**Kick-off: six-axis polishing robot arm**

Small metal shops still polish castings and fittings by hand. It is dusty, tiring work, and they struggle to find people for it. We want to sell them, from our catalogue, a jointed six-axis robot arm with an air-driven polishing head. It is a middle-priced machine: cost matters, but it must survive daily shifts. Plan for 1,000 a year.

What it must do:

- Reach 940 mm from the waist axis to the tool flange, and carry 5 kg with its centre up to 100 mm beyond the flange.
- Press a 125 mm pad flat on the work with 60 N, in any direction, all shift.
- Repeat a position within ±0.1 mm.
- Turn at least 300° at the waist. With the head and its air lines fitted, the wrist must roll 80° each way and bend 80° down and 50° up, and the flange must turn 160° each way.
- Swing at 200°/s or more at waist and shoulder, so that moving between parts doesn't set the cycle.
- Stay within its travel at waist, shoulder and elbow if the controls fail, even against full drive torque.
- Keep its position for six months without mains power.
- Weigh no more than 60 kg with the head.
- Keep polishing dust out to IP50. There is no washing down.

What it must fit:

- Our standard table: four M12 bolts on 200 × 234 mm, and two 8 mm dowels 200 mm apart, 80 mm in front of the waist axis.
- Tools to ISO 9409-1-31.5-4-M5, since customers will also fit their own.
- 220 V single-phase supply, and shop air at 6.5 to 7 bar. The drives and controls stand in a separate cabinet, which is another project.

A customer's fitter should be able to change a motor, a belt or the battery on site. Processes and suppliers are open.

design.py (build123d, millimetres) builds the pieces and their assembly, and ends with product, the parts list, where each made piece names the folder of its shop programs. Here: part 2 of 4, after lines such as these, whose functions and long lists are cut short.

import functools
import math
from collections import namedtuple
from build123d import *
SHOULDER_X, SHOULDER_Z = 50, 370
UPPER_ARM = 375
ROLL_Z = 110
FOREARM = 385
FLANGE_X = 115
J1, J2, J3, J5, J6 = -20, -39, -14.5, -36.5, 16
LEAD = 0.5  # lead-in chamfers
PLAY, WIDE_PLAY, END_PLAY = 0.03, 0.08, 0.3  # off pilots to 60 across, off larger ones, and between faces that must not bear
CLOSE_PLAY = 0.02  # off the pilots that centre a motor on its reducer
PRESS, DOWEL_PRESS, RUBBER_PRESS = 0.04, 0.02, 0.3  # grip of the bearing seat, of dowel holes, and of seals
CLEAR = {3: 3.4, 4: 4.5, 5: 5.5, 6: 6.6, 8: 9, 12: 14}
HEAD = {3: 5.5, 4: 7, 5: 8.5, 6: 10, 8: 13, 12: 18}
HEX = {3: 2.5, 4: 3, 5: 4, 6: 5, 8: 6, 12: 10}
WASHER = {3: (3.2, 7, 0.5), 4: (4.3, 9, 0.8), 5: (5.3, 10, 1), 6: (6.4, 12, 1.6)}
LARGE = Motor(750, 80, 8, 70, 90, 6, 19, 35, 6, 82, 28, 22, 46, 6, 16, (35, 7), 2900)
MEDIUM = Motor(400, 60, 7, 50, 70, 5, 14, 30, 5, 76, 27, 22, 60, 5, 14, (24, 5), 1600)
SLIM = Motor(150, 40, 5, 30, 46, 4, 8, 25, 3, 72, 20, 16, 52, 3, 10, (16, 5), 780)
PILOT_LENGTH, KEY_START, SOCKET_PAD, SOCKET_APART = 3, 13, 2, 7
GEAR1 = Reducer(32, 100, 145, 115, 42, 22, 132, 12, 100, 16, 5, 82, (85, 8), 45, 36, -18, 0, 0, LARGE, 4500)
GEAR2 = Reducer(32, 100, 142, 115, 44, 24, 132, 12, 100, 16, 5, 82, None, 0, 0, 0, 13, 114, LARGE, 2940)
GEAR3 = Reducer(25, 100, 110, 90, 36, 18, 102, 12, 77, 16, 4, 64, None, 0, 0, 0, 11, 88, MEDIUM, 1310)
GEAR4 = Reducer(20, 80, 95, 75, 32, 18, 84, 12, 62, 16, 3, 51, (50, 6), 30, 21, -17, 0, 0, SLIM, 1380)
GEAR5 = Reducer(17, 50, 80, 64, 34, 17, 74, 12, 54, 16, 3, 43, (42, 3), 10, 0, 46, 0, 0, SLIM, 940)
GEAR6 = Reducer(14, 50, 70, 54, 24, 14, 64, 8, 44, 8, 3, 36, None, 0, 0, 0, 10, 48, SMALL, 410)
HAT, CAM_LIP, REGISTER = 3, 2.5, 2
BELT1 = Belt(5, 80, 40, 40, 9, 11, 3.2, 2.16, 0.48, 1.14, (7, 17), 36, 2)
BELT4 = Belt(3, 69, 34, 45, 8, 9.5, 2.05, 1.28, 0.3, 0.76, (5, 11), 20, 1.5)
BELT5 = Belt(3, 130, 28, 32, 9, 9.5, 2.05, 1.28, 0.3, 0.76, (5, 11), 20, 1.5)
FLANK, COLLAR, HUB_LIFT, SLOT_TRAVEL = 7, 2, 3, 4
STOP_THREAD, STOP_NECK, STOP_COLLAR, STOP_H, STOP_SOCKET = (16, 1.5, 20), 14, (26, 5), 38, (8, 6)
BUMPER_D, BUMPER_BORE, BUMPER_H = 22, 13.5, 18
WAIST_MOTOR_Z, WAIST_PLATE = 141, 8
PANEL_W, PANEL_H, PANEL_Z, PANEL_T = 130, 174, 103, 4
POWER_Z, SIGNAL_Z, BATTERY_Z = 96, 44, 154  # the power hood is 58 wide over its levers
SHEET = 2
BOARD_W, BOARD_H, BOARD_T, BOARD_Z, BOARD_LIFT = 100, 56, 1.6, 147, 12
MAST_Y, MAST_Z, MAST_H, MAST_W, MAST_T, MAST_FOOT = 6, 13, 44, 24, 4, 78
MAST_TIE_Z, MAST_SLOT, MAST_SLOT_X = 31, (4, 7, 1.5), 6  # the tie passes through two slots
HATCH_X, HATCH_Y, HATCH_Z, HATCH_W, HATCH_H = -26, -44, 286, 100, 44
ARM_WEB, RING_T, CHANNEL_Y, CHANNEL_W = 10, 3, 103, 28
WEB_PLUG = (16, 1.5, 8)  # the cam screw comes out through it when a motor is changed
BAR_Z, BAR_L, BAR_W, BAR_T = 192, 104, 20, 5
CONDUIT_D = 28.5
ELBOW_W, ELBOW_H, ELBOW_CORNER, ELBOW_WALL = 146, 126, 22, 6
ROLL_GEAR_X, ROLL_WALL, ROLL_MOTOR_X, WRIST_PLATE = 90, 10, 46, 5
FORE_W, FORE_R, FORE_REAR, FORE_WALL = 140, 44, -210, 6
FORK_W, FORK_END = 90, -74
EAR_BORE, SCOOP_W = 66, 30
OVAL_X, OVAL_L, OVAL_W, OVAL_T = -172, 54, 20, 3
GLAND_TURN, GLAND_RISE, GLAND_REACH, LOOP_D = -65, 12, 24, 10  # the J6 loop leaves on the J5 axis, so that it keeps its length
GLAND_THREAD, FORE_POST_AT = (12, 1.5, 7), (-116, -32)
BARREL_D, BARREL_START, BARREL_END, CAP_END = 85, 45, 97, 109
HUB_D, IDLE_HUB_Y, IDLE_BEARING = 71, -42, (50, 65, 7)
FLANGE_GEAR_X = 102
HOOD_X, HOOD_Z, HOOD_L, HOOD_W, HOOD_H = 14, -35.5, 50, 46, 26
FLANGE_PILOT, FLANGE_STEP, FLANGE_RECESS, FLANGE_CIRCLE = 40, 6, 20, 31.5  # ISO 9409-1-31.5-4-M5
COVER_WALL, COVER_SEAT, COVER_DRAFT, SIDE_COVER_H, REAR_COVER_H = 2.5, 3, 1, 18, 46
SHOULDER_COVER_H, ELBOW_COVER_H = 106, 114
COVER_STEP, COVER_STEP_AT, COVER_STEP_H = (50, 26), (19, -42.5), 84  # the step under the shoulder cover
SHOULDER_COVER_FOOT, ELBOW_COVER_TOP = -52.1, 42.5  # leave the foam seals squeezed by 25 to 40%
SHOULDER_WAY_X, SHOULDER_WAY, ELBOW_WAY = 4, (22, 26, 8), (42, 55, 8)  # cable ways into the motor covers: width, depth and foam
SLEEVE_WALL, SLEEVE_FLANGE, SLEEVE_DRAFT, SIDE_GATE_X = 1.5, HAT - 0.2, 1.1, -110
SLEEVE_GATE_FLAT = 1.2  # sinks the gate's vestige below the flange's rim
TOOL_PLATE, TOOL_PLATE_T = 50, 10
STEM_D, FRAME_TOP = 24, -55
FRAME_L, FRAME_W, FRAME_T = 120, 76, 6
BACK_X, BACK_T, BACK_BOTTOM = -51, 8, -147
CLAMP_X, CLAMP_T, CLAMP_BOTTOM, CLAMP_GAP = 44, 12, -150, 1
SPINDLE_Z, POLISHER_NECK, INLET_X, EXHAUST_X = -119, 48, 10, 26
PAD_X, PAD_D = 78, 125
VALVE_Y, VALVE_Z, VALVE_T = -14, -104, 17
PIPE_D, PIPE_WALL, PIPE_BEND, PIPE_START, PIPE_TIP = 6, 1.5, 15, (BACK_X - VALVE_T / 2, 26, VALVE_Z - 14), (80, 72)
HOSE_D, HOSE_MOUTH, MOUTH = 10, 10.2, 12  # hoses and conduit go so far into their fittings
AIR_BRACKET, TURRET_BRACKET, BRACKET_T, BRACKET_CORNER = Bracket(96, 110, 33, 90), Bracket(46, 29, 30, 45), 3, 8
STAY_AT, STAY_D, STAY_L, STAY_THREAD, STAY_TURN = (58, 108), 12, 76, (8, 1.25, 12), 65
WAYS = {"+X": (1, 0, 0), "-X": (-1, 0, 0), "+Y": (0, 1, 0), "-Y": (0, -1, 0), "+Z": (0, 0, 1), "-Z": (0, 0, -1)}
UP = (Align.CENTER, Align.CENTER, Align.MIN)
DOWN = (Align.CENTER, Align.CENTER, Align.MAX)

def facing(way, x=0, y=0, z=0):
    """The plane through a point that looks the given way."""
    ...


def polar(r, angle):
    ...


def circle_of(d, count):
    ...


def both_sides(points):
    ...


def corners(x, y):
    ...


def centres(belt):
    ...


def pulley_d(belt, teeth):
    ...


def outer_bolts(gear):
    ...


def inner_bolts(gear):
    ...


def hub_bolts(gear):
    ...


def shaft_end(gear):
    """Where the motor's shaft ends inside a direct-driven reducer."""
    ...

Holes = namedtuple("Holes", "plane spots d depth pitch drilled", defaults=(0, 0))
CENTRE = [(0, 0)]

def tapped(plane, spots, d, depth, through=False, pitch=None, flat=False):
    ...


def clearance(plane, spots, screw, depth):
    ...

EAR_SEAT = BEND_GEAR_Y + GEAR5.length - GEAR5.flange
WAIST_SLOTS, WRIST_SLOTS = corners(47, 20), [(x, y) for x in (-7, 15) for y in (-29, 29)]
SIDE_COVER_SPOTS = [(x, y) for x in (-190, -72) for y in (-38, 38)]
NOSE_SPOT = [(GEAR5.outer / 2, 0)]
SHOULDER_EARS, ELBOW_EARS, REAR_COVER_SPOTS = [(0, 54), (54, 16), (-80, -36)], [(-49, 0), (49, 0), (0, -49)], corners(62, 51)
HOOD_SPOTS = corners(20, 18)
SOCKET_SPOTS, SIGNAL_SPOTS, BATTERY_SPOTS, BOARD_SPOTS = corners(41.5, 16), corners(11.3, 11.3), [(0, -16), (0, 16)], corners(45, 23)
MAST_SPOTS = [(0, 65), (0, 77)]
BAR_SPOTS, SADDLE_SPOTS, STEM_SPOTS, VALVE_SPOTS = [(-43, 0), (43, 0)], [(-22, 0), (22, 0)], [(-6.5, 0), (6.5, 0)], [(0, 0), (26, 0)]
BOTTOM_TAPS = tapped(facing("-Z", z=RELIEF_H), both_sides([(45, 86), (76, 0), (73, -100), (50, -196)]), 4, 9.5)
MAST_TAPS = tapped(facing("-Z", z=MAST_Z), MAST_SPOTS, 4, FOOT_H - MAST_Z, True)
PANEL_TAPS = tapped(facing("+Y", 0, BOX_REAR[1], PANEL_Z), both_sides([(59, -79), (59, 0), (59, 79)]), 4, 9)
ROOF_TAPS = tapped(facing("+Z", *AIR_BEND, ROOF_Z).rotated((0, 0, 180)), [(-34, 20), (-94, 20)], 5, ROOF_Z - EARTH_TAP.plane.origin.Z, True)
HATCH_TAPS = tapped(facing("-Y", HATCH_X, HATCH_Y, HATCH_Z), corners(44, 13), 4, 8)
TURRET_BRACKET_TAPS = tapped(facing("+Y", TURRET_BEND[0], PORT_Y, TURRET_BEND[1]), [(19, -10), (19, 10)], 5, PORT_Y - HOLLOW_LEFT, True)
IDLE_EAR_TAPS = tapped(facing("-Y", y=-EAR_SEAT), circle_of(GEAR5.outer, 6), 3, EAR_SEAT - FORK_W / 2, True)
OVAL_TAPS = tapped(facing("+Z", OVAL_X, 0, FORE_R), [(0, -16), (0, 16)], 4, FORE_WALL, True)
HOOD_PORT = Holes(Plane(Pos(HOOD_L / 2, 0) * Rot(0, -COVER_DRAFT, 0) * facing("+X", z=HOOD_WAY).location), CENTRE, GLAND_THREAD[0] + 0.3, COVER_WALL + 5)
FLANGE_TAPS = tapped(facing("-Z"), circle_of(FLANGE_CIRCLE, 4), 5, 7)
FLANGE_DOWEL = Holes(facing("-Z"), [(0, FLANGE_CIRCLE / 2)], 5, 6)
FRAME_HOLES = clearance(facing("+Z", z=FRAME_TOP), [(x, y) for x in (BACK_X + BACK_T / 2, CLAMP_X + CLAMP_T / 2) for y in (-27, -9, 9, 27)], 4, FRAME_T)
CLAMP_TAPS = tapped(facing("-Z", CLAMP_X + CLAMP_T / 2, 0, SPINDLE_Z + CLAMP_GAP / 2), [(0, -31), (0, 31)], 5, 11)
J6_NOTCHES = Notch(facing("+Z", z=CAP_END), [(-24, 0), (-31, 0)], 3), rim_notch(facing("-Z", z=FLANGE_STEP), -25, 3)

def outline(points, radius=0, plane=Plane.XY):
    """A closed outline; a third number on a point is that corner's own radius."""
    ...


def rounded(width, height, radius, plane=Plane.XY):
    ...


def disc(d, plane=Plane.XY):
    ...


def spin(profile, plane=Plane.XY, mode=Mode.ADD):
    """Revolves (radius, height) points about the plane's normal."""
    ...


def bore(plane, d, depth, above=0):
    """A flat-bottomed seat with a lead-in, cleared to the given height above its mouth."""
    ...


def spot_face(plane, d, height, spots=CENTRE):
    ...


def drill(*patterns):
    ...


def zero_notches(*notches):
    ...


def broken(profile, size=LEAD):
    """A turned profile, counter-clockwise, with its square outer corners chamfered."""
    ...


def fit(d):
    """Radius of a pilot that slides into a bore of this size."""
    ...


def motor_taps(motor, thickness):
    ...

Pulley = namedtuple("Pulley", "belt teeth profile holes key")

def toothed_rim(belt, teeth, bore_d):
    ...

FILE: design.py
def motor_pulley(belt, motor):
    foot = belt.hub[0] - belt.hub[1] - belt.rim
    profile = [(motor.shaft / 2, foot), (belt.hub_d / 2, foot), (belt.hub_d / 2, -belt.rim), *toothed_rim(belt, belt.driver, motor.shaft)]
    grub = tapped(facing("-X", -belt.hub_d / 2, 0, (foot - belt.rim) / 2), CENTRE, min(motor.end_screw, 5), (belt.hub_d - motor.shaft) / 2, True)
    return Pulley(belt, belt.driver, broken(profile, 0.3), grub, (motor.key, motor.shaft / 2 + motor.key * 0.45))


def hollow_pulley(belt, gear):
    seat, shaft = -belt.rim - HUB_LIFT, gear.shaft / 2
    profile = [(shaft, seat - COLLAR), (shaft + 2.5, seat - COLLAR), (shaft + 2.5, -belt.rim), *toothed_rim(belt, belt.driven, gear.bore - 1), (gear.bore / 2 - 0.5, seat), (shaft, seat)]
    return Pulley(belt, belt.driven, broken(profile, 0.3), clearance(facing("+Z", z=belt.face), hub_bolts(gear), 3, belt.face - seat), None)


WAIST_MOTOR_PULLEY, ROLL_MOTOR_PULLEY, BEND_MOTOR_PULLEY = motor_pulley(BELT1, LARGE), motor_pulley(BELT4, SLIM), motor_pulley(BELT5, SLIM)
WAIST_PULLEY, ROLL_PULLEY = hollow_pulley(BELT1, GEAR1), hollow_pulley(BELT4, GEAR4)
BEND_PULLEY = Pulley(BELT5, BELT5.driven, broken([(GEAR5.shaft / 2, -3), *toothed_rim(BELT5._replace(rim=3), BELT5.driven, GEAR5.shaft)], 0.3),
                     tapped(facing("-X", -15, 0, BELT5.face / 2), CENTRE, 3, 15 - GEAR5.shaft / 2, True), (SLIM.key, GEAR5.shaft / 2 + SLIM.key * 0.45))


def toothed_face(belt, teeth):
    """HTD grooves: a round root, flared flanks and rounded tips."""
    tip, root = pulley_d(belt, teeth) / 2, belt.groove / 2
    (x, y), (run, flare) = polar(root, 90 + FLANK), polar(belt.deep, FLANK)
    with BuildSketch(mode=Mode.PRIVATE) as wheel:
        Circle(tip)
        with PolarLocations(tip - belt.deep + root, teeth):
            Circle(root, mode=Mode.SUBTRACT)
            Polygon((x, -y), (x + run, -y - flare), (x + run, y + flare), (x, y), align=None, mode=Mode.SUBTRACT)
        fillet([v for v in wheel.vertices() if math.hypot(v.X, v.Y) > tip - 0.001], belt.tip)
    return wheel.sketch.face()


def pulley(sizes):
    belt = sizes.belt
    with BuildPart() as wheel:
        spin(sizes.profile)
        extrude(disc(pulley_d(belt, sizes.teeth) + 2) - toothed_face(belt, sizes.teeth), belt.face, mode=Mode.SUBTRACT)
        if sizes.key:
            Box(sizes.key[1], sizes.key[0], 4 * belt.face, align=(Align.MIN, Align.CENTER, Align.CENTER), mode=Mode.SUBTRACT)
        drill(sizes.holes)
    return wheel.part


def make_waist_motor_pulley():
    return pulley(WAIST_MOTOR_PULLEY)


def make_waist_pulley():
    return pulley(WAIST_PULLEY)


def make_roll_motor_pulley():
    return pulley(ROLL_MOTOR_PULLEY)


def make_roll_pulley():
    return pulley(ROLL_PULLEY)


def make_bend_motor_pulley():
    return pulley(BEND_MOTOR_PULLEY)


def make_bend_pulley():
    return pulley(BEND_PULLEY)


# The idle bearing floats on the axle, so that it puts no thrust on the reducer's bearing.
AXLE_TIP, AXLE_SEAT, AXLE_SHOULDER = -IDLE_HUB_Y - IDLE_BEARING[2], fit(IDLE_BEARING[0]), END_PLAY - IDLE_HUB_Y
AXLE_PROFILE = broken([(20, AXLE_TIP), (AXLE_SEAT, AXLE_TIP), (AXLE_SEAT, AXLE_SHOULDER), (27, AXLE_SHOULDER), (27, FORK_W / 2), (fit(EAR_BORE), FORK_W / 2),
                       (fit(EAR_BORE), EAR_SEAT), (GEAR5.od / 2 - 0.2, EAR_SEAT), (GEAR5.od / 2 - 0.2, FORE_W / 2), (31, FORE_W / 2), (31, EAR_SEAT + 3), (20, EAR_SEAT + 3)])
AXLE_SINKS = Holes(facing("+Z", z=FORE_W / 2), IDLE_EAR_TAPS.spots, 8, 5)
AXLE_HOLES = clearance(AXLE_SINKS.plane.offset(-AXLE_SINKS.depth), AXLE_SINKS.spots, 3, GEAR5.flange - AXLE_SINKS.depth)
AXLE_TAP = tapped(AXLE_SINKS.plane, NOSE_SPOT, 3, 7)
AXLE_WAY = rounded(30, 16, 4.5, facing("+Z", -GEAR5.outer / 2, 0, EAR_SEAT + 3))  # the J6 leads pass through the rim to the gland


def make_stub_axle():
    with BuildPart() as axle:
        spin(AXLE_PROFILE)
        extrude(AXLE_WAY, GEAR5.flange, mode=Mode.SUBTRACT)
        drill(AXLE_SINKS, AXLE_HOLES, AXLE_TAP)
    return axle.part


CAP_FOOT, CAP_GAP = FLANGE_GEAR_X - GEAR6.length + GEAR6.flange, 0.5  # the cap bears on the reducer, clear of the barrel
CAP_PROFILE = broken([(GEAR6.body / 2 + 0.5, CAP_FOOT), (fit(GEAR6.od), CAP_FOOT), (fit(GEAR6.od), BARREL_END + CAP_GAP), (BARREL_D / 2, BARREL_END + CAP_GAP),
                      (BARREL_D / 2, CAP_END - 1.5), (BARREL_D / 2 - 1.5, CAP_END), (GEAR6.body / 2 + 0.5, CAP_END)])
CAP_SINKS = Holes(facing("+Z", z=CAP_END), outer_bolts(GEAR6), 6, 8)
CAP_HOLES = clearance(CAP_SINKS.plane.offset(-CAP_SINKS.depth), CAP_SINKS.spots, 3, CAP_END - CAP_SINKS.depth - CAP_FOOT)


def make_wrist_cap():
    with BuildPart() as cap:
        spin(CAP_PROFILE)
        drill(CAP_SINKS, CAP_HOLES)
        zero_notches(J6_NOTCHES[0])
    return cap.part


FLANGE_T = FLANGE_X - FLANGE_GEAR_X
FLANGE_SINKS = Holes(facing("-Z"), inner_bolts(GEAR6), 6, FLANGE_STEP + 3.2)  # the heads lie under the shoulder, clear of a tool that centres on the pilot
FLANGE_HOLES = clearance(facing("-Z", z=FLANGE_SINKS.depth), FLANGE_SINKS.spots, 3, FLANGE_T - FLANGE_SINKS.depth)
FLANGE_PROFILE = broken([(FLANGE_RECESS / 2, 0), (fit(FLANGE_PILOT), 0), (fit(FLANGE_PILOT), FLANGE_STEP), (GEAR6.body / 2, FLANGE_STEP), (GEAR6.body / 2, FLANGE_T),
                         (fit(GEAR6.teeth), FLANGE_T), (fit(GEAR6.teeth), FLANGE_T + 2), (0, FLANGE_T + 2), (0, 4), (FLANGE_RECESS / 2, 4)])


def make_tool_flange():  # ISO 9409-1-31.5-4-M5
    with BuildPart() as flange:
        spin(FLANGE_PROFILE)
        drill(FLANGE_SINKS, FLANGE_HOLES, FLANGE_TAPS, FLANGE_DOWEL)
        zero_notches(J6_NOTCHES[1])
    return flange.part


STOP_RELIEF = (STOP_THREAD[0] - 2, 2 * STOP_THREAD[1])
STOP_PROFILE = broken([(0, -STOP_THREAD[2]), (STOP_THREAD[0] / 2 - 1, -STOP_THREAD[2]), (STOP_THREAD[0] / 2, 1 - STOP_THREAD[2]), (STOP_THREAD[0] / 2, 0), (STOP_COLLAR[0] / 2, 0),
                       (STOP_COLLAR[0] / 2, STOP_COLLAR[1]), (STOP_NECK / 2 + 1, STOP_COLLAR[1]), (STOP_NECK / 2, STOP_COLLAR[1] + 1), (STOP_NECK / 2, STOP_H), (0, STOP_H)])
STOP_PILOT = Holes(facing("+Z", z=STOP_H), CENTRE, STOP_SOCKET[0] + 0.2, STOP_SOCKET[1] + 2)


def make_stop_screw():
    with BuildPart() as stop:
        spin(STOP_PROFILE)
        extrude(disc(STOP_COLLAR[0]) - disc(STOP_RELIEF[0]), -STOP_RELIEF[1], mode=Mode.SUBTRACT)
        drill(STOP_PILOT)
        extrude(hexagon(STOP_SOCKET[0], STOP_PILOT.plane), -STOP_SOCKET[1], mode=Mode.SUBTRACT)
    return stop.part


STAY_RELIEF = (STAY_THREAD[0] - 1.8, 2 * STAY_THREAD[1])
STAY_PROFILE = broken([(0, -STAY_THREAD[2]), (STAY_THREAD[0] / 2 - 1, -STAY_THREAD[2]), (STAY_THREAD[0] / 2, 1 - STAY_THREAD[2]), (STAY_THREAD[0] / 2, 0), (STAY_D / 2, 0), (STAY_D / 2, STAY_L), (0, STAY_L)])
STAY_END_TAP, STAY_TOMMY = tapped(facing("+Z", z=STAY_L), CENTRE, 4, 7), Holes(facing("+X", STAY_D / 2, 0, 12), CENTRE, 4, STAY_D + 2)


def make_hose_stay():  # holds the hoses where they cross the conduit at the elbow; a bar through its cross hole tightens it
    with BuildPart() as stay:
        spin(STAY_PROFILE)
        extrude(disc(STAY_D) - disc(STAY_RELIEF[0]), -STAY_RELIEF[1], mode=Mode.SUBTRACT)
        drill(STAY_END_TAP, STAY_TOMMY)
    return stay.part


# ---- Laser-cut pieces, lying on z = 0

def plate(face, thickness, *holes):
    with BuildPart() as sheet:
        extrude(face, thickness)
        drill(*holes)
    return sheet.part


def pierced(face, *openings):
    """A flat with openings, each (spots, diameter) or (spots, face)."""
    with BuildSketch() as flat:
        add(face)
        for spots, shape in openings:
            with Locations(*spots):
                add(shape if isinstance(shape, Face) else disc(shape), mode=Mode.SUBTRACT)
    return flat.sketch.face()


def slot(screw, turn=0):
    with BuildSketch() as opening:
        SlotCenterToCenter(SLOT_TRAVEL, CLEAR[screw], rotation=turn)
    return opening.sketch.face()


def ring_flat(gear, bore_d):
    return pierced(disc(gear.inner + 12), (CENTRE, bore_d), (inner_bolts(gear), CLEAR[gear.screw]))


SHOULDER_RING_BORE, ELBOW_RING_BORE = 72, 32


def make_shoulder_ring():
    return plate(ring_flat(GEAR2, SHOULDER_RING_BORE), RING_T)


def make_elbow_ring():
    return plate(ring_flat(GEAR3, ELBOW_RING_BORE), RING_T)


def waist_plate_flat(stock=0):
    return pierced(outline(both_sides([(57, -42), (57, 30), (44, 42)]), 3), (CENTRE, LARGE.pilot - stock), (WAIST_SLOTS, slot(6, 90)))


def wrist_plate_flat(stock=0):
    return pierced(outline([(-20, -35), (23, -35), (23, 35), (-20, 35)], 3), (CENTRE, SLIM.pilot - stock), (WRIST_SLOTS, slot(4)))


def make_waist_motor_plate():  # slides in its slots to tension the belt
    return plate(waist_plate_flat(), WAIST_PLATE, motor_taps(LARGE, WAIST_PLATE))


def make_wrist_motor_plate():
    return plate(wrist_plate_flat(), WRIST_PLATE, motor_taps(SLIM, WRIST_PLATE))


MAST_HOLES = clearance(facing("+Z", z=MAST_T), MAST_SPOTS, MAST_TAPS.d, MAST_T)


def bottom_cover_flat():
    return pierced(outline(both_sides([(82, -95), (82, 70), (67, 204)]), 6), ([(x, -y) for x, y in BOTTOM_TAPS.spots], CLEAR[4]))


def make_bottom_cover():
    return plate(bottom_cover_flat(), SHEET)


# The panel's own y points down. Cut-outs and holes are those of a size 10B bulkhead housing and an M23 flange socket.
# The encoder board stands on its back, and comes out with it.
POWER, SIGNAL, BATTERY = ((0, PANEL_Z - z) for z in (POWER_Z, SIGNAL_Z, BATTERY_Z))
PANEL_FACE, CLINCH_STUD, BATTERY_LEAD_X = facing("+Z", z=PANEL_T), (4, 12), 20
SOCKET_TAPS = tapped(PANEL_FACE, [(x, y + at[1]) for at, spots in ((POWER, SOCKET_SPOTS), (BATTERY, BATTERY_SPOTS)) for x, y in spots], 4, PANEL_T, True)
SIGNAL_TAPS = tapped(PANEL_FACE, [(x, y + SIGNAL[1]) for x, y in SIGNAL_SPOTS], 3, PANEL_T, True)
EARTH_HOLE = Holes(facing("-Z"), [(-40, -38)], CLINCH_STUD[0], PANEL_T)
STANDOFF_HOLES = Holes(facing("-Z"), [(x, y + BOARD_Z - PANEL_Z) for x, y in BOARD_SPOTS], 4.2, PANEL_T)


def panel_flat():
    return pierced(rounded(PANEL_W, PANEL_H, 6), (PANEL_TAPS.spots, CLEAR[4]), ([POWER], rounded(65, 35, 2)), ([SIGNAL], 20), ([(BATTERY_LEAD_X, BATTERY[1])], 8))


def make_connector_panel():
    return plate(panel_flat(), PANEL_T, SOCKET_TAPS, SIGNAL_TAPS, EARTH_HOLE, STANDOFF_HOLES)


def hatch_flat():
    return pierced(rounded(HATCH_W, HATCH_H, 5), (HATCH_TAPS.spots, CLEAR[4]))


def make_turret_hatch():
    return plate(hatch_flat(), SHEET)


OVAL_HOLES, OVAL_SINK = clearance(facing("+Z", z=OVAL_T), OVAL_TAPS.spots, 4, OVAL_T), 9  # for ISO 10642 M4


def oval_flat():
    with BuildSketch() as oval:
        SlotOverall(OVAL_L, OVAL_W, rotation=90)
    return oval.sketch.face()


def make_forearm_plate():  # blanks two threads for the user's brackets
    with BuildPart() as oval:
        extrude(oval_flat(), OVAL_T)
        with Locations(OVAL_HOLES.plane), Locations(*OVAL_HOLES.spots):
            CounterSinkHole(OVAL_HOLES.d / 2, OVAL_SINK / 2, counter_sink_angle=90)
    return oval.part


def forearm_side(inset, corner):
    with BuildSketch() as side:
        Circle(FORE_R - inset)
        Rectangle(-FORE_REAR - inset, 2 * (FORE_R - inset), align=(Align.MAX, Align.CENTER))
        fillet(side.vertices().group_by(Axis.X)[0], corner)
    return side.sketch.face()


def cable_lid_flat():
    return pierced(forearm_side(SHEET, 5), (SIDE_COVER_SPOTS + NOSE_SPOT, CLEAR[3]), (CENTRE, GLAND_THREAD[0] + 0.3))


def make_cable_lid():  # closes the forearm's far side
    return plate(cable_lid_flat(), SHEET)


SADDLE_TAPS, HOSE_CLAMP_TAP = (tapped(facing("+Z", z=BAR_T), spots, 4, BAR_T, True) for spots in (SADDLE_SPOTS, [(-33, 0)]))


def bar_flat():
    return pierced(rounded(BAR_L, BAR_W, 4), (BAR_SPOTS, CLEAR[5]))


def make_conduit_bar():
    return plate(bar_flat(), BAR_T, SADDLE_TAPS, HOSE_CLAMP_TAP)


def make_harness_mast():  # the harness is tied to it under the waist
    with BuildPart() as mast:
        side = [(MAST_Y, 0, 2 * MAST_T), (MAST_Y + MAST_FOOT, 0), (MAST_Y + MAST_FOOT, MAST_T), (MAST_Y + MAST_T, MAST_T, MAST_T), (MAST_Y + MAST_T, MAST_H), (MAST_Y, MAST_H)]
        extrude(outline(side, plane=facing("+X")), MAST_W / 2, both=True)
        for x in (-MAST_SLOT_X, MAST_SLOT_X):
            extrude(rounded(*MAST_SLOT, facing("+Y", x, MAST_Y, MAST_TIE_Z)), MAST_T, mode=Mode.SUBTRACT)
        drill(MAST_HOLES)
    return mast.part


# A bracket's foot ends at x = 0, where its leg folds up on an inner radius of one thickness.

def leg_plane(sizes):
    """The leg's outer face, with z into the sheet."""
    return Plane(Pos(0, 0, 2 * BRACKET_T) * Rot(0, -sizes.angle, 0) * Pos(0, 0, -2 * BRACKET_T))


BRACKET_FACE, HOSE_SADDLE_SPOTS = facing("+Z", z=BRACKET_T), [(-17, 0), (17, 0)]
AIR_BRACKET_HOLES = clearance(BRACKET_FACE, ROOF_TAPS.spots, 5, BRACKET_T)
TURRET_BRACKET_HOLES = clearance(BRACKET_FACE, [(-x, y) for x, y in TURRET_BRACKET_TAPS.spots], 5, BRACKET_T)
UNION_HOLES = Holes(leg_plane(AIR_BRACKET).offset(BRACKET_T), [(19, 6), (19, 34)], 18.5, BRACKET_T)
AIR_SADDLE_TAPS, TURRET_SADDLE_TAPS = (tapped(plane, HOSE_SADDLE_SPOTS, 4, BRACKET_T, True)
                                       for plane in (facing("+Z", -82, -40, BRACKET_T), Plane(leg_plane(TURRET_BRACKET).location * Pos(19, 0) * Rot(180, 0, 90))))


def bracket(sizes, *holes):
    half = sizes.width / 2
    with BuildPart() as sheet:
        for plane, end in ((Plane.XY, -sizes.foot), (leg_plane(sizes), sizes.leg)):
            extrude(outline([(0, -half), (end, -half, BRACKET_CORNER), (end, half, BRACKET_CORNER), (0, half)], plane=plane), BRACKET_T)
        revolve(outline(both_sides([(half, 0), (half, BRACKET_T)]), plane=facing("+X")), Axis((0, 0, 2 * BRACKET_T), WAYS["-Y"]), sizes.angle)
        drill(*holes)
    return sheet.part


def make_air_bracket():  # the cell's two hoses plug into its unions
    return bracket(AIR_BRACKET, AIR_BRACKET_HOLES, UNION_HOLES, AIR_SADDLE_TAPS)


def make_turret_bracket():
    return bracket(TURRET_BRACKET, TURRET_BRACKET_HOLES, TURRET_SADDLE_TAPS)


# ---- Moulded covers and sleeves: the rim lies on z = 0

def ear_height(screw):
    return screw + 1


def cover_form(rim, height, edge, screw, sunk=(), ears=(), notch=None, draft=COVER_DRAFT):
    """A cover's outside and the room in it. Screws stand in scallops or on ears, each (x, y, the way outward).
    notch is a cable way. It stands out through the wall, so that the mould's core shuts on the cavity at the notch's own draft."""
    def tongue(x, y, angle, width, z=0, length=24):
        return rounded(length, width, width / 2 - 0.2, Plane(Pos(x, y, z) * Rot(0, 0, angle) * Pos((length - width) / 2, 0)))

    scallop = HEAD[screw] + 1.5
    with BuildPart() as outside:
        extrude(rim, height, taper=draft)
        fillet(outside.edges().group_by(Axis.Z)[-1], edge)
        for spot in sunk:
            extrude(tongue(*spot, scallop, COVER_SEAT), height, taper=-1, mode=Mode.SUBTRACT)
        for x, y, angle in ears:
            extrude(tongue(x, y, angle + 180, 3.5 * screw, length=26), ear_height(screw), taper=2)
    with BuildPart() as room:
        extrude(Face(rim.outer_wire().offset_2d(-COVER_WALL)), height - COVER_WALL, dir=(0, 0, 1), taper=draft)
        fillet(room.edges().group_by(Axis.Z)[-1], edge - COVER_WALL)
        for spot in sunk:
            extrude(tongue(*spot, scallop + 4), height, taper=-1, mode=Mode.SUBTRACT)
        if notch:
            add(notch)
        for x, y, _ in (*sunk, *ears):
            extrude(disc(CLEAR[screw], facing("+Z", x, y)), ear_height(screw) if ears else COVER_SEAT)
    return outside.part, room.part


def cable_notch(x, y, width, length, height):
    with BuildPart() as notch:
        extrude(rounded(width, length, 0, facing("+Z", x, y)), height, taper=3)
    return notch.part


def cover(form, *holes):
    with BuildPart() as shell:
        add(form[0])
        add(form[1], mode=Mode.SUBTRACT)
        drill(*holes)
    return shell.part


def side_cover_form():
    shell, room = cover_form(forearm_side(0, 13), SIDE_COVER_H, 8, 3, draft=12, sunk=[(x, y, math.copysign(90, y)) for x, y in SIDE_COVER_SPOTS] + [(*NOSE_SPOT[0], 0)])
    with BuildPart() as outside:
        add(shell)
        extrude(rounded(16, 2, 0, facing("+Z", SIDE_GATE_X, 1 - FORE_R)), 2.2, taper=1)  # upright pad for the gate
    return outside.part, room

def shoulder_cover_form():
    half = LARGE.frame / 2 + 6
    rim = outline([(half, half), (-half, half), (-72, 16), (-72, SHOULDER_COVER_FOOT), (24, SHOULDER_COVER_FOOT), (32, -half, 4), (half, -half)], 7)
    box = cover_form(rim, SHOULDER_COVER_H, 4, 4, ears=[(*spot, way) for spot, way in zip(SHOULDER_EARS, (90, 0, 180))],
                     notch=cable_notch(SHOULDER_WAY_X - SHOULDER_X, SHOULDER_COVER_FOOT, SHOULDER_WAY[0], 12, SHOULDER_WAY[1]))
    step = cover_form(rounded(*COVER_STEP, 7, facing("+Z", *COVER_STEP_AT)), COVER_STEP_H, 4, 4)
    with BuildPart() as outside:
        add([box[0], step[0]])
    with BuildPart() as room:
        add([box[1], step[1]])
    return outside.part, room.part


def elbow_cover_form():
    half = MEDIUM.frame / 2 + 11
    rim = outline(both_sides([(half, -half), (half, ELBOW_COVER_TOP)]), 7)
    return cover_form(rim, ELBOW_COVER_H, 4, 4, ears=[(*spot, way) for spot, way in zip(ELBOW_EARS, (180, 0, -90))], notch=cable_notch(0, ELBOW_COVER_TOP, ELBOW_WAY[0], 18, ELBOW_WAY[1]))


def rear_cover_form():
    return cover_form(rounded(ELBOW_W - 3, ELBOW_H - 3, ELBOW_CORNER - 1.5), REAR_COVER_H, 14, 4, sunk=[(x, y, math.degrees(math.atan2(y, x))) for x, y in REAR_COVER_SPOTS])


def wrist_hood_form():
    return cover_form(rounded(HOOD_L, HOOD_W, 7), HOOD_H, 5, 3, sunk=[(x, y, math.degrees(math.atan2(y, x))) for x, y in HOOD_SPOTS])


def sleeve_form(gear):  # keeps the harness off the fast hollow shaft
    inside, flange, length = math.floor(gear.bore * 0.7) / 2, gear.shaft / 2 + 5.8, HAT + gear.length - gear.stub + 28
    root = inside + length * math.tan(math.radians(SLEEVE_DRAFT))
    with BuildPart() as outside:
        spin([(0, 0), (flange, 0), (flange - 0.1, SLEEVE_FLANGE), (root + SLEEVE_WALL, SLEEVE_FLANGE, 0.5), (inside + SLEEVE_WALL, length), (0, length)])
        split(bisect_by=facing("+X", flange - SLEEVE_GATE_FLAT), keep=Keep.BOTTOM)
    with BuildPart() as room:
        spin([(0, 0), (root + 2, 0), (root, 2), (inside, length), (0, length)])
    return outside.part, room.part


def make_waist_sleeve():
    return cover(sleeve_form(GEAR1))


def make_roll_sleeve():
    return cover(sleeve_form(GEAR4))


def make_side_cover():
    return cover(side_cover_form())


def make_shoulder_cover():
    return cover(shoulder_cover_form())


def make_elbow_cover():
    return cover(elbow_cover_form())


def make_rear_cover():
    return cover(rear_cover_form())


def make_wrist_hood():
    return cover(wrist_hood_form(), HOOD_PORT)


# ---- Dust seals of self-adhesive foam, and the stops' sleeves, at their free sizes

def way_seal_flat(width, depth, foam):
    """A U round a cable way; its open end lies against the face that carries the cover."""
    return [*both_sides([(width / 2, 0), (width / 2 + foam, 0), (width / 2 + foam, depth + foam)]), (-width / 2, depth), (width / 2, depth)]


def make_shoulder_seal():
    return plate(outline(way_seal_flat(*SHOULDER_WAY), 1), SHOULDER_WAY[2])


def make_elbow_seal():
    return plate(outline(way_seal_flat(*ELBOW_WAY), 1), ELBOW_WAY[2])


def make_bumper():  # stretched over the neck of a stop screw
    return plate(pierced(disc(BUMPER_D), (CENTRE, BUMPER_BORE)), BUMPER_H)


# ---- Polishing head

TOOL_SPIGOT = 3
TOOL_SINKS = Holes(facing("-Z", z=-TOOL_PLATE_T), FLANGE_TAPS.spots, 9.5, 5.5)
TOOL_HOLES = clearance(TOOL_SINKS.plane.offset(-TOOL_SINKS.depth), TOOL_SINKS.spots, 5, TOOL_PLATE_T - TOOL_SINKS.depth)
TOOL_DOWEL = Holes(facing("+Z"), [(0, -FLANGE_CIRCLE / 2)], 5 - DOWEL_PRESS, 5)
STEM_TAPS = tapped(TOOL_SINKS.plane, STEM_SPOTS, 5, TOOL_PLATE_T + TOOL_SPIGOT, True)
STEM_HOLES = clearance(facing("+Z", z=-TOOL_PLATE_T), STEM_SPOTS, 5, -TOOL_PLATE_T - FRAME_TOP)
PIN_SPOTS = [(0, -7), (0, 7)]  # two dowels at each end of the stem carry the torque
STEM_PINS = [Holes(face, PIN_SPOTS, 4 - DOWEL_PRESS, 7) for face in (STEM_HOLES.plane, facing("-Z", z=FRAME_TOP))]
PIN_FLOAT = 1  # each plate takes one dowel in a hole, and the other in a slot so much longer toward it
TOOL_PIN, FRAME_PIN = Holes(TOOL_SINKS.plane, PIN_SPOTS[:1], 4, 6), Holes(FRAME_HOLES.plane, PIN_SPOTS[:1], 4, FRAME_T + 1)
STEM_PROFILE = broken([(0, FRAME_TOP), (STEM_D / 2, FRAME_TOP), (STEM_D / 2, -TOOL_PLATE_T), (0, -TOOL_PLATE_T)])
FRAME_STEM_HOLES = clearance(FRAME_HOLES.plane, STEM_SPOTS, 5, FRAME_T)
STEM_SCALLOPS = Holes(STEM_HOLES.plane, TOOL_SINKS.spots, 10, 17)  # the flange screws come out past the stem, so that the head comes off whole
KEY_HOLES = Holes(FRAME_HOLES.plane, TOOL_SINKS.spots, 7, FRAME_T + 1)  # for a straight driver
FRAME_UNDER = FRAME_TOP - FRAME_T
BACK_TAPS, CLAMP_TOP_TAPS = (tapped(facing("+Z", z=FRAME_UNDER), spots, 4, 8) for spots in (FRAME_HOLES.spots[:4], FRAME_HOLES.spots[4:]))
VALVE_TAPS = tapped(facing("-X", BACK_X, VALVE_Y, VALVE_Z), VALVE_SPOTS, 5, BACK_T, True)
SPARE_TAPS = tapped(facing("-X", BACK_X, -8, VALVE_Z), corners(7, 22), 4, BACK_T, True)  # for a valve of another make
CLAMP_HOLES = clearance(facing("-Z", CLAMP_X + CLAMP_T / 2, 0, SPINDLE_Z - 21), CLAMP_TAPS.spots, 5, 21)


def pin_slot(hole):
    with BuildSketch(mode=Mode.PRIVATE) as opening:
        with Locations(PIN_SPOTS[1]):
            SlotCenterToCenter(PIN_FLOAT, hole.d, rotation=90)
    return hole.plane * opening.sketch.face()


def make_tool_plate():
    with BuildPart() as block:
        extrude(rounded(TOOL_PLATE, TOOL_PLATE, 2), -TOOL_PLATE_T)
        Cylinder(fit(FLANGE_RECESS), TOOL_SPIGOT, align=UP)
        chamfer(block.edges().group_by(Axis.Z)[-1], LEAD)
        drill(TOOL_SINKS, TOOL_HOLES, TOOL_DOWEL, STEM_TAPS, TOOL_PIN)
        extrude(pin_slot(TOOL_PIN), -TOOL_PIN.depth, mode=Mode.SUBTRACT)
    return block.part


def make_stem():
    with BuildPart() as stem:
        spin(STEM_PROFILE)
        drill(STEM_HOLES, *STEM_PINS, STEM_SCALLOPS)
    return stem.part


def make_head_top_plate():
    with BuildPart() as top:
        extrude(rounded(FRAME_L, FRAME_W, 2, facing("+Z", z=FRAME_UNDER)), FRAME_T)
        drill(FRAME_HOLES, FRAME_STEM_HOLES, FRAME_PIN, KEY_HOLES)
        extrude(pin_slot(FRAME_PIN), -FRAME_PIN.depth, mode=Mode.SUBTRACT)
    return top.part


def upright(x, bottom, top):
    return outline(both_sides([(FRAME_W / 2, bottom), (FRAME_W / 2, top)]), plane=facing("+X", x))


def make_head_back_plate():
    return plate(upright(BACK_X, BACK_BOTTOM, FRAME_UNDER), BACK_T, BACK_TAPS, VALVE_TAPS, SPARE_TAPS)


def clamp_plate_face():
    return (upright(CLAMP_X, SPINDLE_Z + CLAMP_GAP / 2, FRAME_UNDER) - disc(POLISHER_NECK, facing("+X", CLAMP_X, 0, SPINDLE_Z))).face()


def clamp_cap_face():
    seat = CLAMP_HOLES.plane.origin.Z
    shape = both_sides([(14, CLAMP_BOTTOM), (23, seat, 6), (FRAME_W / 2, seat), (FRAME_W / 2, SPINDLE_Z - CLAMP_GAP / 2)])
    return (outline(shape, plane=facing("+X", CLAMP_X)) - disc(POLISHER_NECK, facing("+X", CLAMP_X, 0, SPINDLE_Z))).face()


def make_clamp_plate():
    return plate(clamp_plate_face(), CLAMP_T, CLAMP_TOP_TAPS, CLAMP_TAPS)


def make_clamp_cap():  # two screws draw it across the gap onto the polisher's neck
    return plate(clamp_cap_face(), CLAMP_T, CLAMP_HOLES)


def make_blow_pipe():  # leads the valve's air past the pad's rim onto the work
    x, y, z = PIPE_START
    with BuildPart() as pipe:
        with BuildLine():
            FilletPolyline(PIPE_START, (x, PIPE_TIP[1], z), (*PIPE_TIP, z), radius=PIPE_BEND)
        with BuildSketch(facing("+Y", x, y, z)):
            Circle(PIPE_D / 2)
            Circle(PIPE_D / 2 - PIPE_WALL, mode=Mode.SUBTRACT)
        sweep()
    return pipe.part


BOARD_HOLE = 3.2
BOARD_PLUGS = {**{f"J{n}": (16 * n - 56, 8) for n in range(1, 7)}, "J7": (0, -7), "J8": (34, -7)}  # six encoders, uplink and battery


def make_encoder_board():
    return plate(pierced(rounded(BOARD_W, BOARD_H, 0), (BOARD_SPOTS, BOARD_HOLE)), BOARD_T)


# ---- Bought: servo motors, flange on z = 0, shaft up, sockets toward +x

GAP = 0.04  # running gap in the bearings of bought units


def turned(profile):
    with BuildPart() as piece:
        spin(profile)
    return piece.part


def ring(bore_d, d, height, z=0):
    return turned([(bore_d / 2, z), (d / 2, z), (d / 2, z + height), (bore_d / 2, z + height)])


def motor_section(motor, z):
    with BuildSketch() as section:
        RectangleRounded(motor.frame, motor.frame, motor.frame / 12)
        with PolarLocations(motor.circle / 2 + 5, 4, 45):
            Circle(HEAD[motor.screw] / 2 + 6.5, mode=Mode.SUBTRACT)
    return Pos(0, 0, z) * section.sketch.face()


def motor_stator(motor):
    with BuildPart() as stator:
        extrude(rounded(motor.frame, motor.frame, motor.frame / 12), -motor.flange)
        extrude(motor_section(motor, -motor.stator), motor.stator - motor.flange)
        Cylinder((motor.pilot - CLOSE_PLAY) / 2, PILOT_LENGTH, align=UP)
        extrude(rounded(min(32, motor.frame - 16), 14, 2, facing("+X", motor.frame / 2 - 1, 0, -motor.sockets)), SOCKET_PAD + 1)
        shaft, gap = motor.shaft / 2 + GAP, motor.frame / 4 + 0.5
        spin([(0, -motor.stator), (shaft, -motor.stator), (shaft, 10 - motor.stator), (gap, 10 - motor.stator), (gap, -12), (shaft, -12), (shaft, PILOT_LENGTH), (0, PILOT_LENGTH)], mode=Mode.SUBTRACT)
        drill(clearance(Plane.XY, circle_of(motor.circle, 4), motor.screw, motor.flange))
    return stator.part


def key(shaft_d, width, start, end, mode=Mode.ADD, high=0.4):
    with Locations((0, 0, start)):
        Box(shaft_d / 2 + width * high, width, end - start, align=(Align.MIN, Align.CENTER, Align.MIN), mode=mode)


def rotor_tap(motor):
    return tapped(facing("+Z", z=motor.reach), CENTRE, motor.end_screw, 2.5 * motor.end_screw)


def motor_rotor(motor):
    shaft, magnets, tail = motor.shaft / 2, motor.frame / 4, -motor.stator - motor.brake - 6
    with BuildPart() as rotor:
        spin([(0, tail), (shaft, tail), (shaft, -motor.stator - 9), (magnets + 4, -motor.stator - 9), (magnets + 4, -motor.stator - 5), (shaft, -motor.stator - 5),
              (shaft, 10 + GAP - motor.stator), (magnets, 10 + GAP - motor.stator), (magnets, -12 - GAP), (shaft, -12 - GAP), (shaft, motor.reach - LEAD), (shaft - LEAD, motor.reach), (0, motor.reach)])
        key(motor.shaft, motor.key, KEY_START, motor.reach - 1)
        drill(rotor_tap(motor))
    return rotor.part


def motor_brake(motor):
    with BuildPart() as brake:
        extrude(motor_section(motor, -motor.stator), -motor.brake)
        drill(Holes(facing("+Z", z=-motor.stator), CENTRE, motor.shaft + 1, motor.brake), Holes(facing("+Z", z=-motor.stator - 4.8), CENTRE, motor.frame / 2 + 9, 4.4))
    return brake.part


def motor_encoder(motor):
    top, rim = -motor.stator - motor.brake, motor.frame * 0.42
    return turned([(0, top - motor.encoder), (rim, top - motor.encoder, 3), (rim, top), (motor.shaft / 2 + 0.5, top), (motor.shaft / 2 + 0.5, top - 7), (0, top - 7)])


# ---- Bought: strain-wave reducers with their crossed-roller output bearings

def outer_o_ring(gear):
    return gear.outer - gear.screw - 7, 1.5


def inner_o_ring(gear):
    return (gear.teeth + 3, 1.5) if gear.size > 14 else (gear.teeth + 1.5, 1)


def groove(plane, bore_d, cord):
    spin([(bore_d / 2 - 0.2 * cord, -0.8 * cord), (bore_d / 2 + 1.2 * cord, -0.8 * cord), (bore_d / 2 + 1.2 * cord, 0), (bore_d / 2 - 0.2 * cord, 0)], plane, Mode.SUBTRACT)


def race(gear, gap):
    r, z, roller = gear.body / 2 + gap, gear.length - (gear.flange + HAT) / 2, gear.size / 8
    return [(r, z - roller), (r - roller, z), (r, z + roller)]


def spline_taps(gear):
    return tapped(facing("-Z"), inner_bolts(gear), gear.screw, gear.screw + 5)


def flange_holes(gear):
    return clearance(facing("+Z", z=gear.length), outer_bolts(gear), gear.screw, gear.flange)


def hub_taps(gear):
    return tapped(facing("-Z", z=gear.stub), hub_bolts(gear), 3, 8)


BEND_COVER_TAP = tapped(facing("+Z", z=GEAR5.length), NOSE_SPOT, 3, 7)


def circular_spline(gear):
    top, teeth = gear.length - HAT - 0.5, gear.teeth / 2
    with BuildPart() as spline:
        spin([(teeth, 0), (fit(gear.body) - LEAD, 0), (fit(gear.body), LEAD), *race(gear, fit(gear.body) - gear.body / 2), (fit(gear.body), top), (teeth, top)])
        if gear.pilot:
            shaft = gear.shaft / 2 + GAP
            spin(broken([(shaft, -gear.pilot[1]), (fit(gear.pilot[0]), -gear.pilot[1]), (fit(gear.pilot[0]), 0), (teeth + 2, 0), (teeth + 2, 2), (shaft, 2)]))
        else:
            groove(facing("-Z"), *inner_o_ring(gear))
        drill(spline_taps(gear))
    return spline.part


def output_bearing(gear):
    foot, top = gear.length - gear.flange, gear.length - HAT
    with BuildPart() as bearing:
        spin([(gear.body / 2 + GAP, foot), (fit(gear.od) - LEAD, foot), (fit(gear.od), foot + LEAD), (fit(gear.od), top), (gear.body / 2 + GAP, top), *race(gear, GAP)[::-1]])
        drill(flange_holes(gear), *[BEND_COVER_TAP] * (gear is GEAR5))
    return bearing.part


def flexspline(gear):  # round and without teeth
    cup, under = gear.teeth / 2 - 0.1, gear.length - HAT
    mouth, floor = (gear.shaft / 2 + GAP, under - 3) if gear.shaft else (gear.register / 2, gear.length - REGISTER - END_PLAY)
    inside = [(mouth, gear.length), (mouth, floor), (cup - 0.8, floor)]
    with BuildPart() as spline:
        spin([(cup - 0.8, 3), (cup, 3), (cup, under), (fit(gear.od), under), (fit(gear.od), gear.length - LEAD), (fit(gear.od) - LEAD, gear.length), *inside])
        if gear is not GEAR5:
            groove(facing("+Z", z=gear.length), *outer_o_ring(gear))
        drill(flange_holes(gear), *[BEND_COVER_TAP] * (gear is GEAR5))
    return spline.part


def wave_generator(gear):  # a keyed hub drives its cam through an Oldham coupling, drawn as one
    cam, top, motor = gear.teeth / 2 - 0.9 - GAP, 4 + gear.size * 0.4, gear.motor
    with BuildPart() as generator:
        if gear.shaft:
            shaft, collar = fit(gear.shaft) if gear.bore else gear.shaft / 2, gear.length - HAT - 3 - GAP
            low, high = (gear.stub, gear.length - 1) if gear.bore else (-2, gear.stub)
            spin([(gear.bore / 2, low), (shaft, low), (shaft, 2 + GAP), (shaft + 3, 2 + GAP), (shaft + 3, 4), (cam, 4), (cam, top), (shaft + 3, top), (shaft + 3, collar), (shaft, collar), (shaft, high), (gear.bore / 2, high)])
            if gear.bore:
                drill(hub_taps(gear))
            else:
                key(gear.shaft, motor.key, gear.length + 2, gear.stub - 1)
        else:
            end, hub, sink, hole = shaft_end(gear), motor.shaft * 0.9, WASHER[motor.end_screw][1] / 2 + 0.5, CLEAR[motor.end_screw] / 2
            spin([(sink, 4), (cam, 4), (cam, top), (hub, top), (hub, gear.length - HAT), (motor.shaft / 2, gear.length - HAT), (motor.shaft / 2, end), (hole, end), (hole, end - CAM_LIP), (sink, end - CAM_LIP)])
            key(motor.shaft, motor.key, end, gear.length, Mode.SUBTRACT, 0.45)
    return generator.part


# ---- Bought: belts, seals, bearings, fittings

def timing_belt(belt):  # teeth drawn on the straights only
    span, small, large = centres(belt), pulley_d(belt, belt.driver) / 2, pulley_d(belt, belt.driven) / 2
    slope = math.degrees(math.asin((large - small) / span))
    with BuildPart() as band:
        with BuildSketch(Plane.XY.offset((belt.face - belt.width) / 2)):
            for back, mode in ((0.4 * belt.pitch, Mode.ADD), (0, Mode.SUBTRACT)):
                (x, y), (u, v) = polar(small + back, 90 + slope), polar(large + back, 90 + slope)
                with BuildLine():
                    ThreePointArc((x, y), (-small - back, 0), (x, -y))
                    Line((x, -y), (span + u, -v))
                    ThreePointArc((span + u, -v), (span + large + back, 0), (span + u, v))
                    Line((span + u, v), (x, y))
                make_face(mode=mode)
            for side in (-1, 1):
                with Locations(Pos((x + span + u) / 2, side * (y + v) / 2) * Rot(0, 0, side * slope)), GridLocations(belt.pitch, 0, int((span - large) / belt.pitch), 1):
                    Circle(belt.groove * 0.47)
        extrude(amount=belt.width)
    return band.part


def lip_seal(shaft_d, d, width):
    lip, rim = (shaft_d - RUBBER_PRESS) / 2, (d + RUBBER_PRESS) / 2
    return turned([(lip + 1, 0), (rim, 0), (rim, width), (rim - 1.2, width), (rim - 1.2, 1.5), (lip + 2, 1.5), (lip + 1.5, width - 0.5), (lip, width - 1), (lip, width - 2.5)])


def o_ring(bore_d, cord):
    with BuildPart() as torus:
        Torus((bore_d + cord) / 2, cord / 2)
    return torus.part


def bearing_ring(outer):
    bore_d, d, width = IDLE_BEARING
    r, rim = bore_d / 2 + 3 + GAP * outer, d / 2 if outer else bore_d / 2
    return turned([(rim, 0), (r, 0), (r, 2), (r - 1, width / 2), (r, width - 2), (r, width), (rim, width)])


def hexagon(flats, plane=Plane.XY):
    return outline([polar(flats / math.sqrt(3), 60 * k) for k in range(6)], plane=plane)


@functools.cache
def screw(d, length):  # ISO 4762
    with BuildPart() as bolt:
        spin([(0, -length), (d / 2 - 0.4, -length), (d / 2, 0.4 - length), (d / 2, 0), (HEAD[d] / 2, 0), (HEAD[d] / 2, 0.9 * d), (HEAD[d] / 2 - 0.1 * d, d), (0, d)])
        extrude(hexagon(HEX[d], Plane.XY.offset(d)), -0.55 * d, mode=Mode.SUBTRACT)
    return bolt.part


@functools.cache
def button_screw(d, length):  # ISO 7380
    with BuildPart() as bolt:
        spin([(0, -length), (d / 2 - 0.4, -length), (d / 2, 0.4 - length), (d / 2, 0), (0.95 * d, 0), (0.95 * d, 0.08 * d), (0.65 * d, 0.55 * d, 0.4 * d), (0, 0.55 * d)])
        extrude(hexagon(HEX[d] - 0.5, Plane.XY.offset(0.55 * d)), -0.33 * d, mode=Mode.SUBTRACT)
    return bolt.part


@functools.cache
def set_screw(d, length):  # ISO 4026
    with BuildPart() as grub:
        spin([(0, -length), (d / 2 - 0.4, -length), (d / 2, 0.4 - length), (d / 2, 0), (0, 0)])
        extrude(hexagon(d / 2), -2, mode=Mode.SUBTRACT)
    return grub.part


@functools.cache
def washer(d):  # ISO 7089
    return ring(*WASHER[d])


def countersunk_screw(d, length):  # ISO 10642
    with BuildPart() as bolt:
        spin([(0, -length), (d / 2 - 0.4, -length), (d / 2, 0.4 - length), (d / 2, -0.62 * d), (1.12 * d, 0), (0, 0)])
        extrude(hexagon(HEX[d] - 0.5), -0.4 * d, mode=Mode.SUBTRACT)
    return bolt.part


def nut(d, flats, height, collar=0):  # with a collar: ISO 10511
    with BuildPart() as body:
        extrude(hexagon(flats), height)
        if collar:
            spin([(0, height), (flats / 2 - 0.2, height), (flats / 2 - 0.7, height + collar), (0, height + collar)])
        Cylinder(d / 2, height + collar, align=UP, mode=Mode.SUBTRACT)
    return body.part


def pin(d, length):  # ISO 2338, and clinch studs
    return turned(broken([(0, 0), (d / 2, 0), (d / 2, length), (0, length)], 0.4))


SHORT_POST, ELBOW_POST, LONG_POST = (4, 6, 7, 25), (5, 7, 8, 70), (6, 8, 10, 70)  # thread, its length, flats, length
LUG = 0.8  # a ring terminal's thickness


def tie_post(d, thread, flats, length):
    with BuildPart() as post:
        extrude(hexagon(flats), 5)
        Cylinder(flats / 2 - 0.1, length, align=UP)
        Cylinder(d / 2, thread, align=DOWN)
    return post.part


def fitting(thread, length, flats, body_d, height, bore_d, mouth, back_mouth=0):
    """A screw-in fitting: thread below z = 0, hexagon and body above, with a mouth for the hose or conduit."""
    with BuildPart() as body:
        spin([(0, -length), (thread / 2, -length), (thread / 2, 5), (body_d / 2, 5), (body_d / 2, height, 1.5), (0, height)])
        extrude(hexagon(flats), 5)
        Cylinder(bore_d / 2, 4 * height, mode=Mode.SUBTRACT)
        bore(facing("+Z", z=height), mouth, MOUTH)
        if back_mouth:
            drill(Holes(facing("-Z", z=-length), CENTRE, back_mouth, MOUTH))
    return body.part


CONDUIT_FITTING, AIR_UNION = (25, 7, 30, 34, 20, 19, CONDUIT_D), (18, 20, 22, 18, 20, 8, HOSE_MOUTH, HOSE_MOUTH)
HOOD_GLAND = (GLAND_THREAD[0], GLAND_THREAD[2], 15, 14, 24, 4.6, LOOP_D)  # its seal is drawn shut on the wires
UNION_NUT, GLAND_NUT = (AIR_UNION[0], 22, 5), (GLAND_THREAD[0], 17, 4)
KNUCKLE, KNUCKLE_REACH = Pos(0, 0, 14) * Rot(0, 0, 32) * Rot(0, 60, 0), 26


def angled_fitting():
    thread, length, flats, body_d, _, way, _ = CONDUIT_FITTING
    with BuildPart() as body:
        spin([(0, -length), (thread / 2, -length), (thread / 2, KNUCKLE.position.Z), (0, KNUCKLE.position.Z)])
        extrude(hexagon(flats), 5)
        spin([(0, -10), (14, -10, 9), (14, 9), (body_d / 2, 12), (body_d / 2, KNUCKLE_REACH, 1.5), (0, KNUCKLE_REACH)], Plane(KNUCKLE))
        drill(Holes(facing("-Z", z=-length), CENTRE, way, length + KNUCKLE.position.Z + 2), Holes(Plane(KNUCKLE).offset(15), CENTRE, way + 1, 19))
        bore(Plane(KNUCKLE).offset(KNUCKLE_REACH), CONDUIT_D, MOUTH)
    return body.part


def elbow_gland():
    thread, _, length = GLAND_THREAD
    leg = facing("+X", z=GLAND_RISE)
    with BuildPart() as body:
        spin([(0, -length), (thread / 2, -length), (thread / 2, GLAND_RISE), (0, GLAND_RISE)])
        extrude(hexagon(15), 4)
        spin([(0, -7.5), (7.5, -7.5, 5), (7.5, GLAND_REACH, 1), (0, GLAND_REACH)], leg)
        drill(Holes(facing("-Z", z=-length), CENTRE, 8, length + GLAND_RISE + 1), Holes(leg.offset(GLAND_REACH), CENTRE, 9, GLAND_REACH + 4.5))
        bore(leg.offset(GLAND_REACH), LOOP_D, MOUTH)
    return body.part


@functools.cache
def web_plug():
    with BuildPart() as plug:
        spin(broken([(0, -WEB_PLUG[2]), (WEB_PLUG[0] / 2, -WEB_PLUG[2]), (WEB_PLUG[0] / 2, 0), (0, 0)]))
        extrude(hexagon(8), -5, mode=Mode.SUBTRACT)
    return plug.part


def saddle_clip(d, spots):
    inside, foot = d / 2, spots[1][0] + 5
    with BuildPart() as clip:
        extrude(outline(both_sides([(foot, 0), (foot, SHEET), (inside + SHEET, SHEET, 1), (inside + SHEET, d + SHEET, inside + SHEET - 0.1)]), plane=Plane.XZ), 7, both=True)
        extrude(outline(both_sides([(inside, -1), (inside, d, inside - 0.1)]), plane=Plane.XZ), 7, both=True, mode=Mode.SUBTRACT)
        drill(clearance(facing("+Z", z=SHEET), spots, 4, SHEET))
    return clip.part


HOSE_EYE, HOSE_CLAMP_H, HOSE_CLAMP_SEAT = (0, 0, 18), 31, 3.5


def hose_clamp():  # its strap snaps shut over the two hoses, drawn as one
    with BuildPart() as clamp:
        extrude(outline(both_sides([(4.5, 0), (4.5, 7), (13, 7, 3), (13, HOSE_CLAMP_H, 12)]), plane=Plane.XZ), 7, both=True)
        extrude(disc(2 * HOSE_D, facing("+Y", *HOSE_EYE)), BAR_W, both=True, mode=Mode.SUBTRACT)
        spot_face(facing("+Z", z=HOSE_CLAMP_SEAT), HEAD[4] + 0.4, HOSE_CLAMP_H)
        drill(clearance(facing("+Z", z=HOSE_CLAMP_SEAT), CENTRE, 4, HOSE_CLAMP_SEAT))
    return clamp.part


GUIDE_BORE, GUIDE_WALL, GUIDE_W, GUIDE_Z = 30, 6, 16, 25


def hose_guide():  # the hoses slide through it
    inside, outside, half = GUIDE_BORE / 2, GUIDE_BORE / 2 + GUIDE_WALL, GUIDE_W / 2
    with BuildPart() as guide:
        spin([(inside, -half, 4), (outside, -half, 1.5), (outside, half, 1.5), (inside, half, 4)], facing("+Y", z=GUIDE_Z))
        Cylinder(STAY_D / 2, GUIDE_Z - inside - 2, align=UP)
        spot_face(facing("+Z", z=HOSE_CLAMP_SEAT), HEAD[4] + 0.4, GUIDE_Z + outside)
        drill(clearance(facing("+Z", z=HOSE_CLAMP_SEAT), CENTRE, 4, HOSE_CLAMP_SEAT))
    return guide.part


SOCKET_FLANGE, SOCKET_BACK = 4, 12


def bulkhead_socket():  # size 10B housing with a 42-pole crimp insert
    with BuildPart() as socket:
        extrude(rounded(93, 43, 4), SOCKET_FLANGE)
        extrude(rounded(73, 43, 5), 28)
        extrude(rounded(66, 36, 3, facing("+Z", z=14)), 14, mode=Mode.SUBTRACT)
        extrude(rounded(56, 32, 2, facing("+Z", z=-SOCKET_BACK)), SOCKET_BACK + 24)
        with Locations(facing("+Z", z=24)), GridLocations(7, 5, 7, 6):
            Cylinder(1.2, 8, align=DOWN, mode=Mode.SUBTRACT)
        for x in (-22, 22):
            extrude(disc(6, facing("+Y", x, 0, 16)), 23.5, both=True)
        drill(clearance(facing("+Z", z=SOCKET_FLANGE), SOCKET_SPOTS, 4, SOCKET_FLANGE))
    return socket.part


SIGNAL_FLANGE = 3


def signal_socket():  # M23 flange socket with 17 contacts
    with BuildPart() as socket:
        extrude(rounded(28, 28, 2.5), SIGNAL_FLANGE)
        spin([(0, -SOCKET_BACK), (9.8, -SOCKET_BACK), (9.8, 0), (11.5, 0), (11.5, 20), (9.5, 20), (9.5, 10), (0, 10)])
        drill(clearance(facing("+Z", z=SIGNAL_FLANGE), SIGNAL_SPOTS, 3, SIGNAL_FLANGE))
    return socket.part


def battery_pack():  # the cell slides out under the screw cap, and is changed with the controller on
    with BuildPart() as pack:
        extrude(rounded(14, 42, 5), SOCKET_FLANGE)
        extrude(rounded(60, 22, 2), 22)
        fillet(pack.edges().group_by(Axis.Z)[-1], 1.5)
        spin([(0, 0), (8.5, 0), (8.5, 8, 1), (0, 8)], facing("+X", 30, 0, 11))
        with Locations((BATTERY_LEAD_X, 0)):
            Cylinder(3.8, PANEL_T + 2, align=DOWN)
        drill(clearance(facing("+Z", z=SOCKET_FLANGE), BATTERY_SPOTS, 4, SOCKET_FLANGE))
    return pack.part


def warning_sign():  # tells the fitter to sling or prop the arm before the motor comes off
    return plate(rounded(60, 40, 3), 0.5)


# ---- Bought: polisher, pad set and spray valve, in the head's frame

SPINDLE = facing("+X", z=SPINDLE_Z)
INLET_END, SPINDLE_END, STUD = -88, PAD_X - 10, 10
PAD_THREAD = Holes(SPINDLE.offset(SPINDLE_END), CENTRE, 7.94, 12, 1.058, 14)  # 5/16-24 UNF
VALVE_ELBOW = (-82, -25, -77)
NEEDLE, OUTLET = facing("-X", BACK_X - VALVE_T, VALVE_ELBOW[1], PIPE_START[2]), facing("+Y", *PIPE_START)
VALVE_PORT = Pos(VALVE_ELBOW) * Rot(0, 0, 24) * Rot(70, 0, 0) * Pos(0, 0, 17)


def polisher_body():
    neck, nose = POLISHER_NECK / 2, CLAMP_X + CLAMP_T + 3
    with BuildPart() as body:
        spin([(0, -8), (25, -8, 7), (25, 2), (28, 2, 1), (28, CLAMP_X), (neck, CLAMP_X), (neck, nose), (0, nose)], SPINDLE)
        inlet = facing("-Y", INLET_X, 0, SPINDLE_Z)
        spin([(0, 20), (12, 20), (12, 54), (8, 54), (8, 64), (11, 64), (11, 78), (9, 80), (9, -INLET_END), (0, -INLET_END)], inlet)
        extrude(hexagon(19, inlet.offset(55)), 7)
        spin([(0, 0), (7, 0), (7, 18), (9, 18), (9, 28, 2), (0, 28)], facing("+Z", INLET_X, -41, SPINDLE_Z))
        spin([(0, -2), (6 + GAP, -2), (6 + GAP, 5), (19, 5), (19, 35), (6 + GAP, 35), (6 + GAP, nose), (0, nose)], SPINDLE, Mode.SUBTRACT)
        drill(Holes(inlet.offset(-INLET_END), CENTRE, HOSE_MOUTH, MOUTH), Holes(inlet.offset(-INLET_END), CENTRE, 6.5, -INLET_END), Holes(facing("-Z", EXHAUST_X, 0, SPINDLE_Z - 28), CENTRE, 8, 12))
    return body.part


def polisher_spindle():
    nose = CLAMP_X + CLAMP_T + 4
    with BuildPart() as spindle:
        spin([(0, -1), (6, -1), (6, 5 + GAP), (16, 5 + GAP), (16, 35 - GAP), (6, 35 - GAP), (6, nose), (0, nose)], SPINDLE)
        extrude(hexagon(17, SPINDLE.offset(nose)), SPINDLE_END - nose)
        drill(PAD_THREAD)
    return spindle.part


def backing_disc():
    stud = PAD_THREAD.d / 2
    return turned([(0, SPINDLE_END - STUD), (stud, SPINDLE_END - STUD), (stud, SPINDLE_END), (16, SPINDLE_END), (20, PAD_X - 5), (PAD_D / 2 - 7, PAD_X, 2), (PAD_D / 2 - 7, PAD_X + 4), (0, PAD_X + 4)])


def cushion():
    return turned([(0, PAD_X + 4), (PAD_D / 2 - 6, PAD_X + 4), (PAD_D / 2 - 2, PAD_X + 13), (0, PAD_X + 13)])


def wool_pad():
    return turned([(0, PAD_X + 13), (PAD_D / 2, PAD_X + 13, 3), (PAD_D / 2, PAD_X + 31, 7), (0, PAD_X + 31)])


def spray_valve():  # its needle sets the air that the pipe blows on the work, to cool it and clear the dust
    x, y, z = VALVE_ELBOW
    stub = BACK_X - VALVE_T - x
    with BuildPart() as valve:
        extrude(rounded(58, 72, 3, facing("-X", BACK_X, -7, VALVE_Z + 2)), VALVE_T)
        extrude(hexagon(19, NEEDLE), 8)
        spin([(0, 8), (9, 8), (9, 17), (3, 23), (0, 23)], NEEDLE)
        extrude(hexagon(12, OUTLET.offset(-5)), MOUTH + 5)
        elbow = facing("-X", BACK_X - VALVE_T, y, z)
        extrude(hexagon(16, elbow), 4)
        extrude(disc(12, elbow), stub)
        spin([(0, -26), (8, -26, 4), (8, -4), (0, -4)], Plane(VALVE_PORT))
        drill(Holes(Plane(VALVE_PORT), CENTRE, HOSE_MOUTH, MOUTH), Holes(Plane(VALVE_PORT), CENTRE, 6.5, 21), Holes(elbow.offset(stub), CENTRE, 5, stub + 10), Holes(facing("+Z", BACK_X - 8, y, z + 4), CENTRE, 6, 50))
        drill(Holes(OUTLET.offset(MOUTH), CENTRE, PIPE_D, MOUTH), Holes(OUTLET, CENTRE, PIPE_D - 2 * PIPE_WALL, PIPE_START[1] - y))
        drill(clearance(VALVE_TAPS.plane.offset(VALVE_T), VALVE_SPOTS, 5, VALVE_T))
    return valve.part


# ---- Where the links and drives stand

IN_TURRET = Rot(0, 0, J1 - 90)
IN_ARM = IN_TURRET * Pos(SHOULDER_X, 0, SHOULDER_Z) * Rot(0, -J2, 0)
IN_ELBOW = IN_ARM * Pos(0, 0, UPPER_ARM) * Rot(0, -J3, 0)
IN_FOREARM = IN_ELBOW * Pos(FOREARM, 0, ROLL_Z)
IN_WRIST = IN_FOREARM * Rot(0, -J5, 0)
IN_HEAD = IN_WRIST * Pos(FLANGE_X, 0, 0) * Rot(0, -90, 0) * Rot(0, 0, J6 + 90)
IN_BASE = Location()
FLIP = Rot(180, 0, 0)


def at(link, way, x=0, y=0, z=0, turn=0):
    return link * facing(way, x, y, z).location * Rot(0, 0, turn)
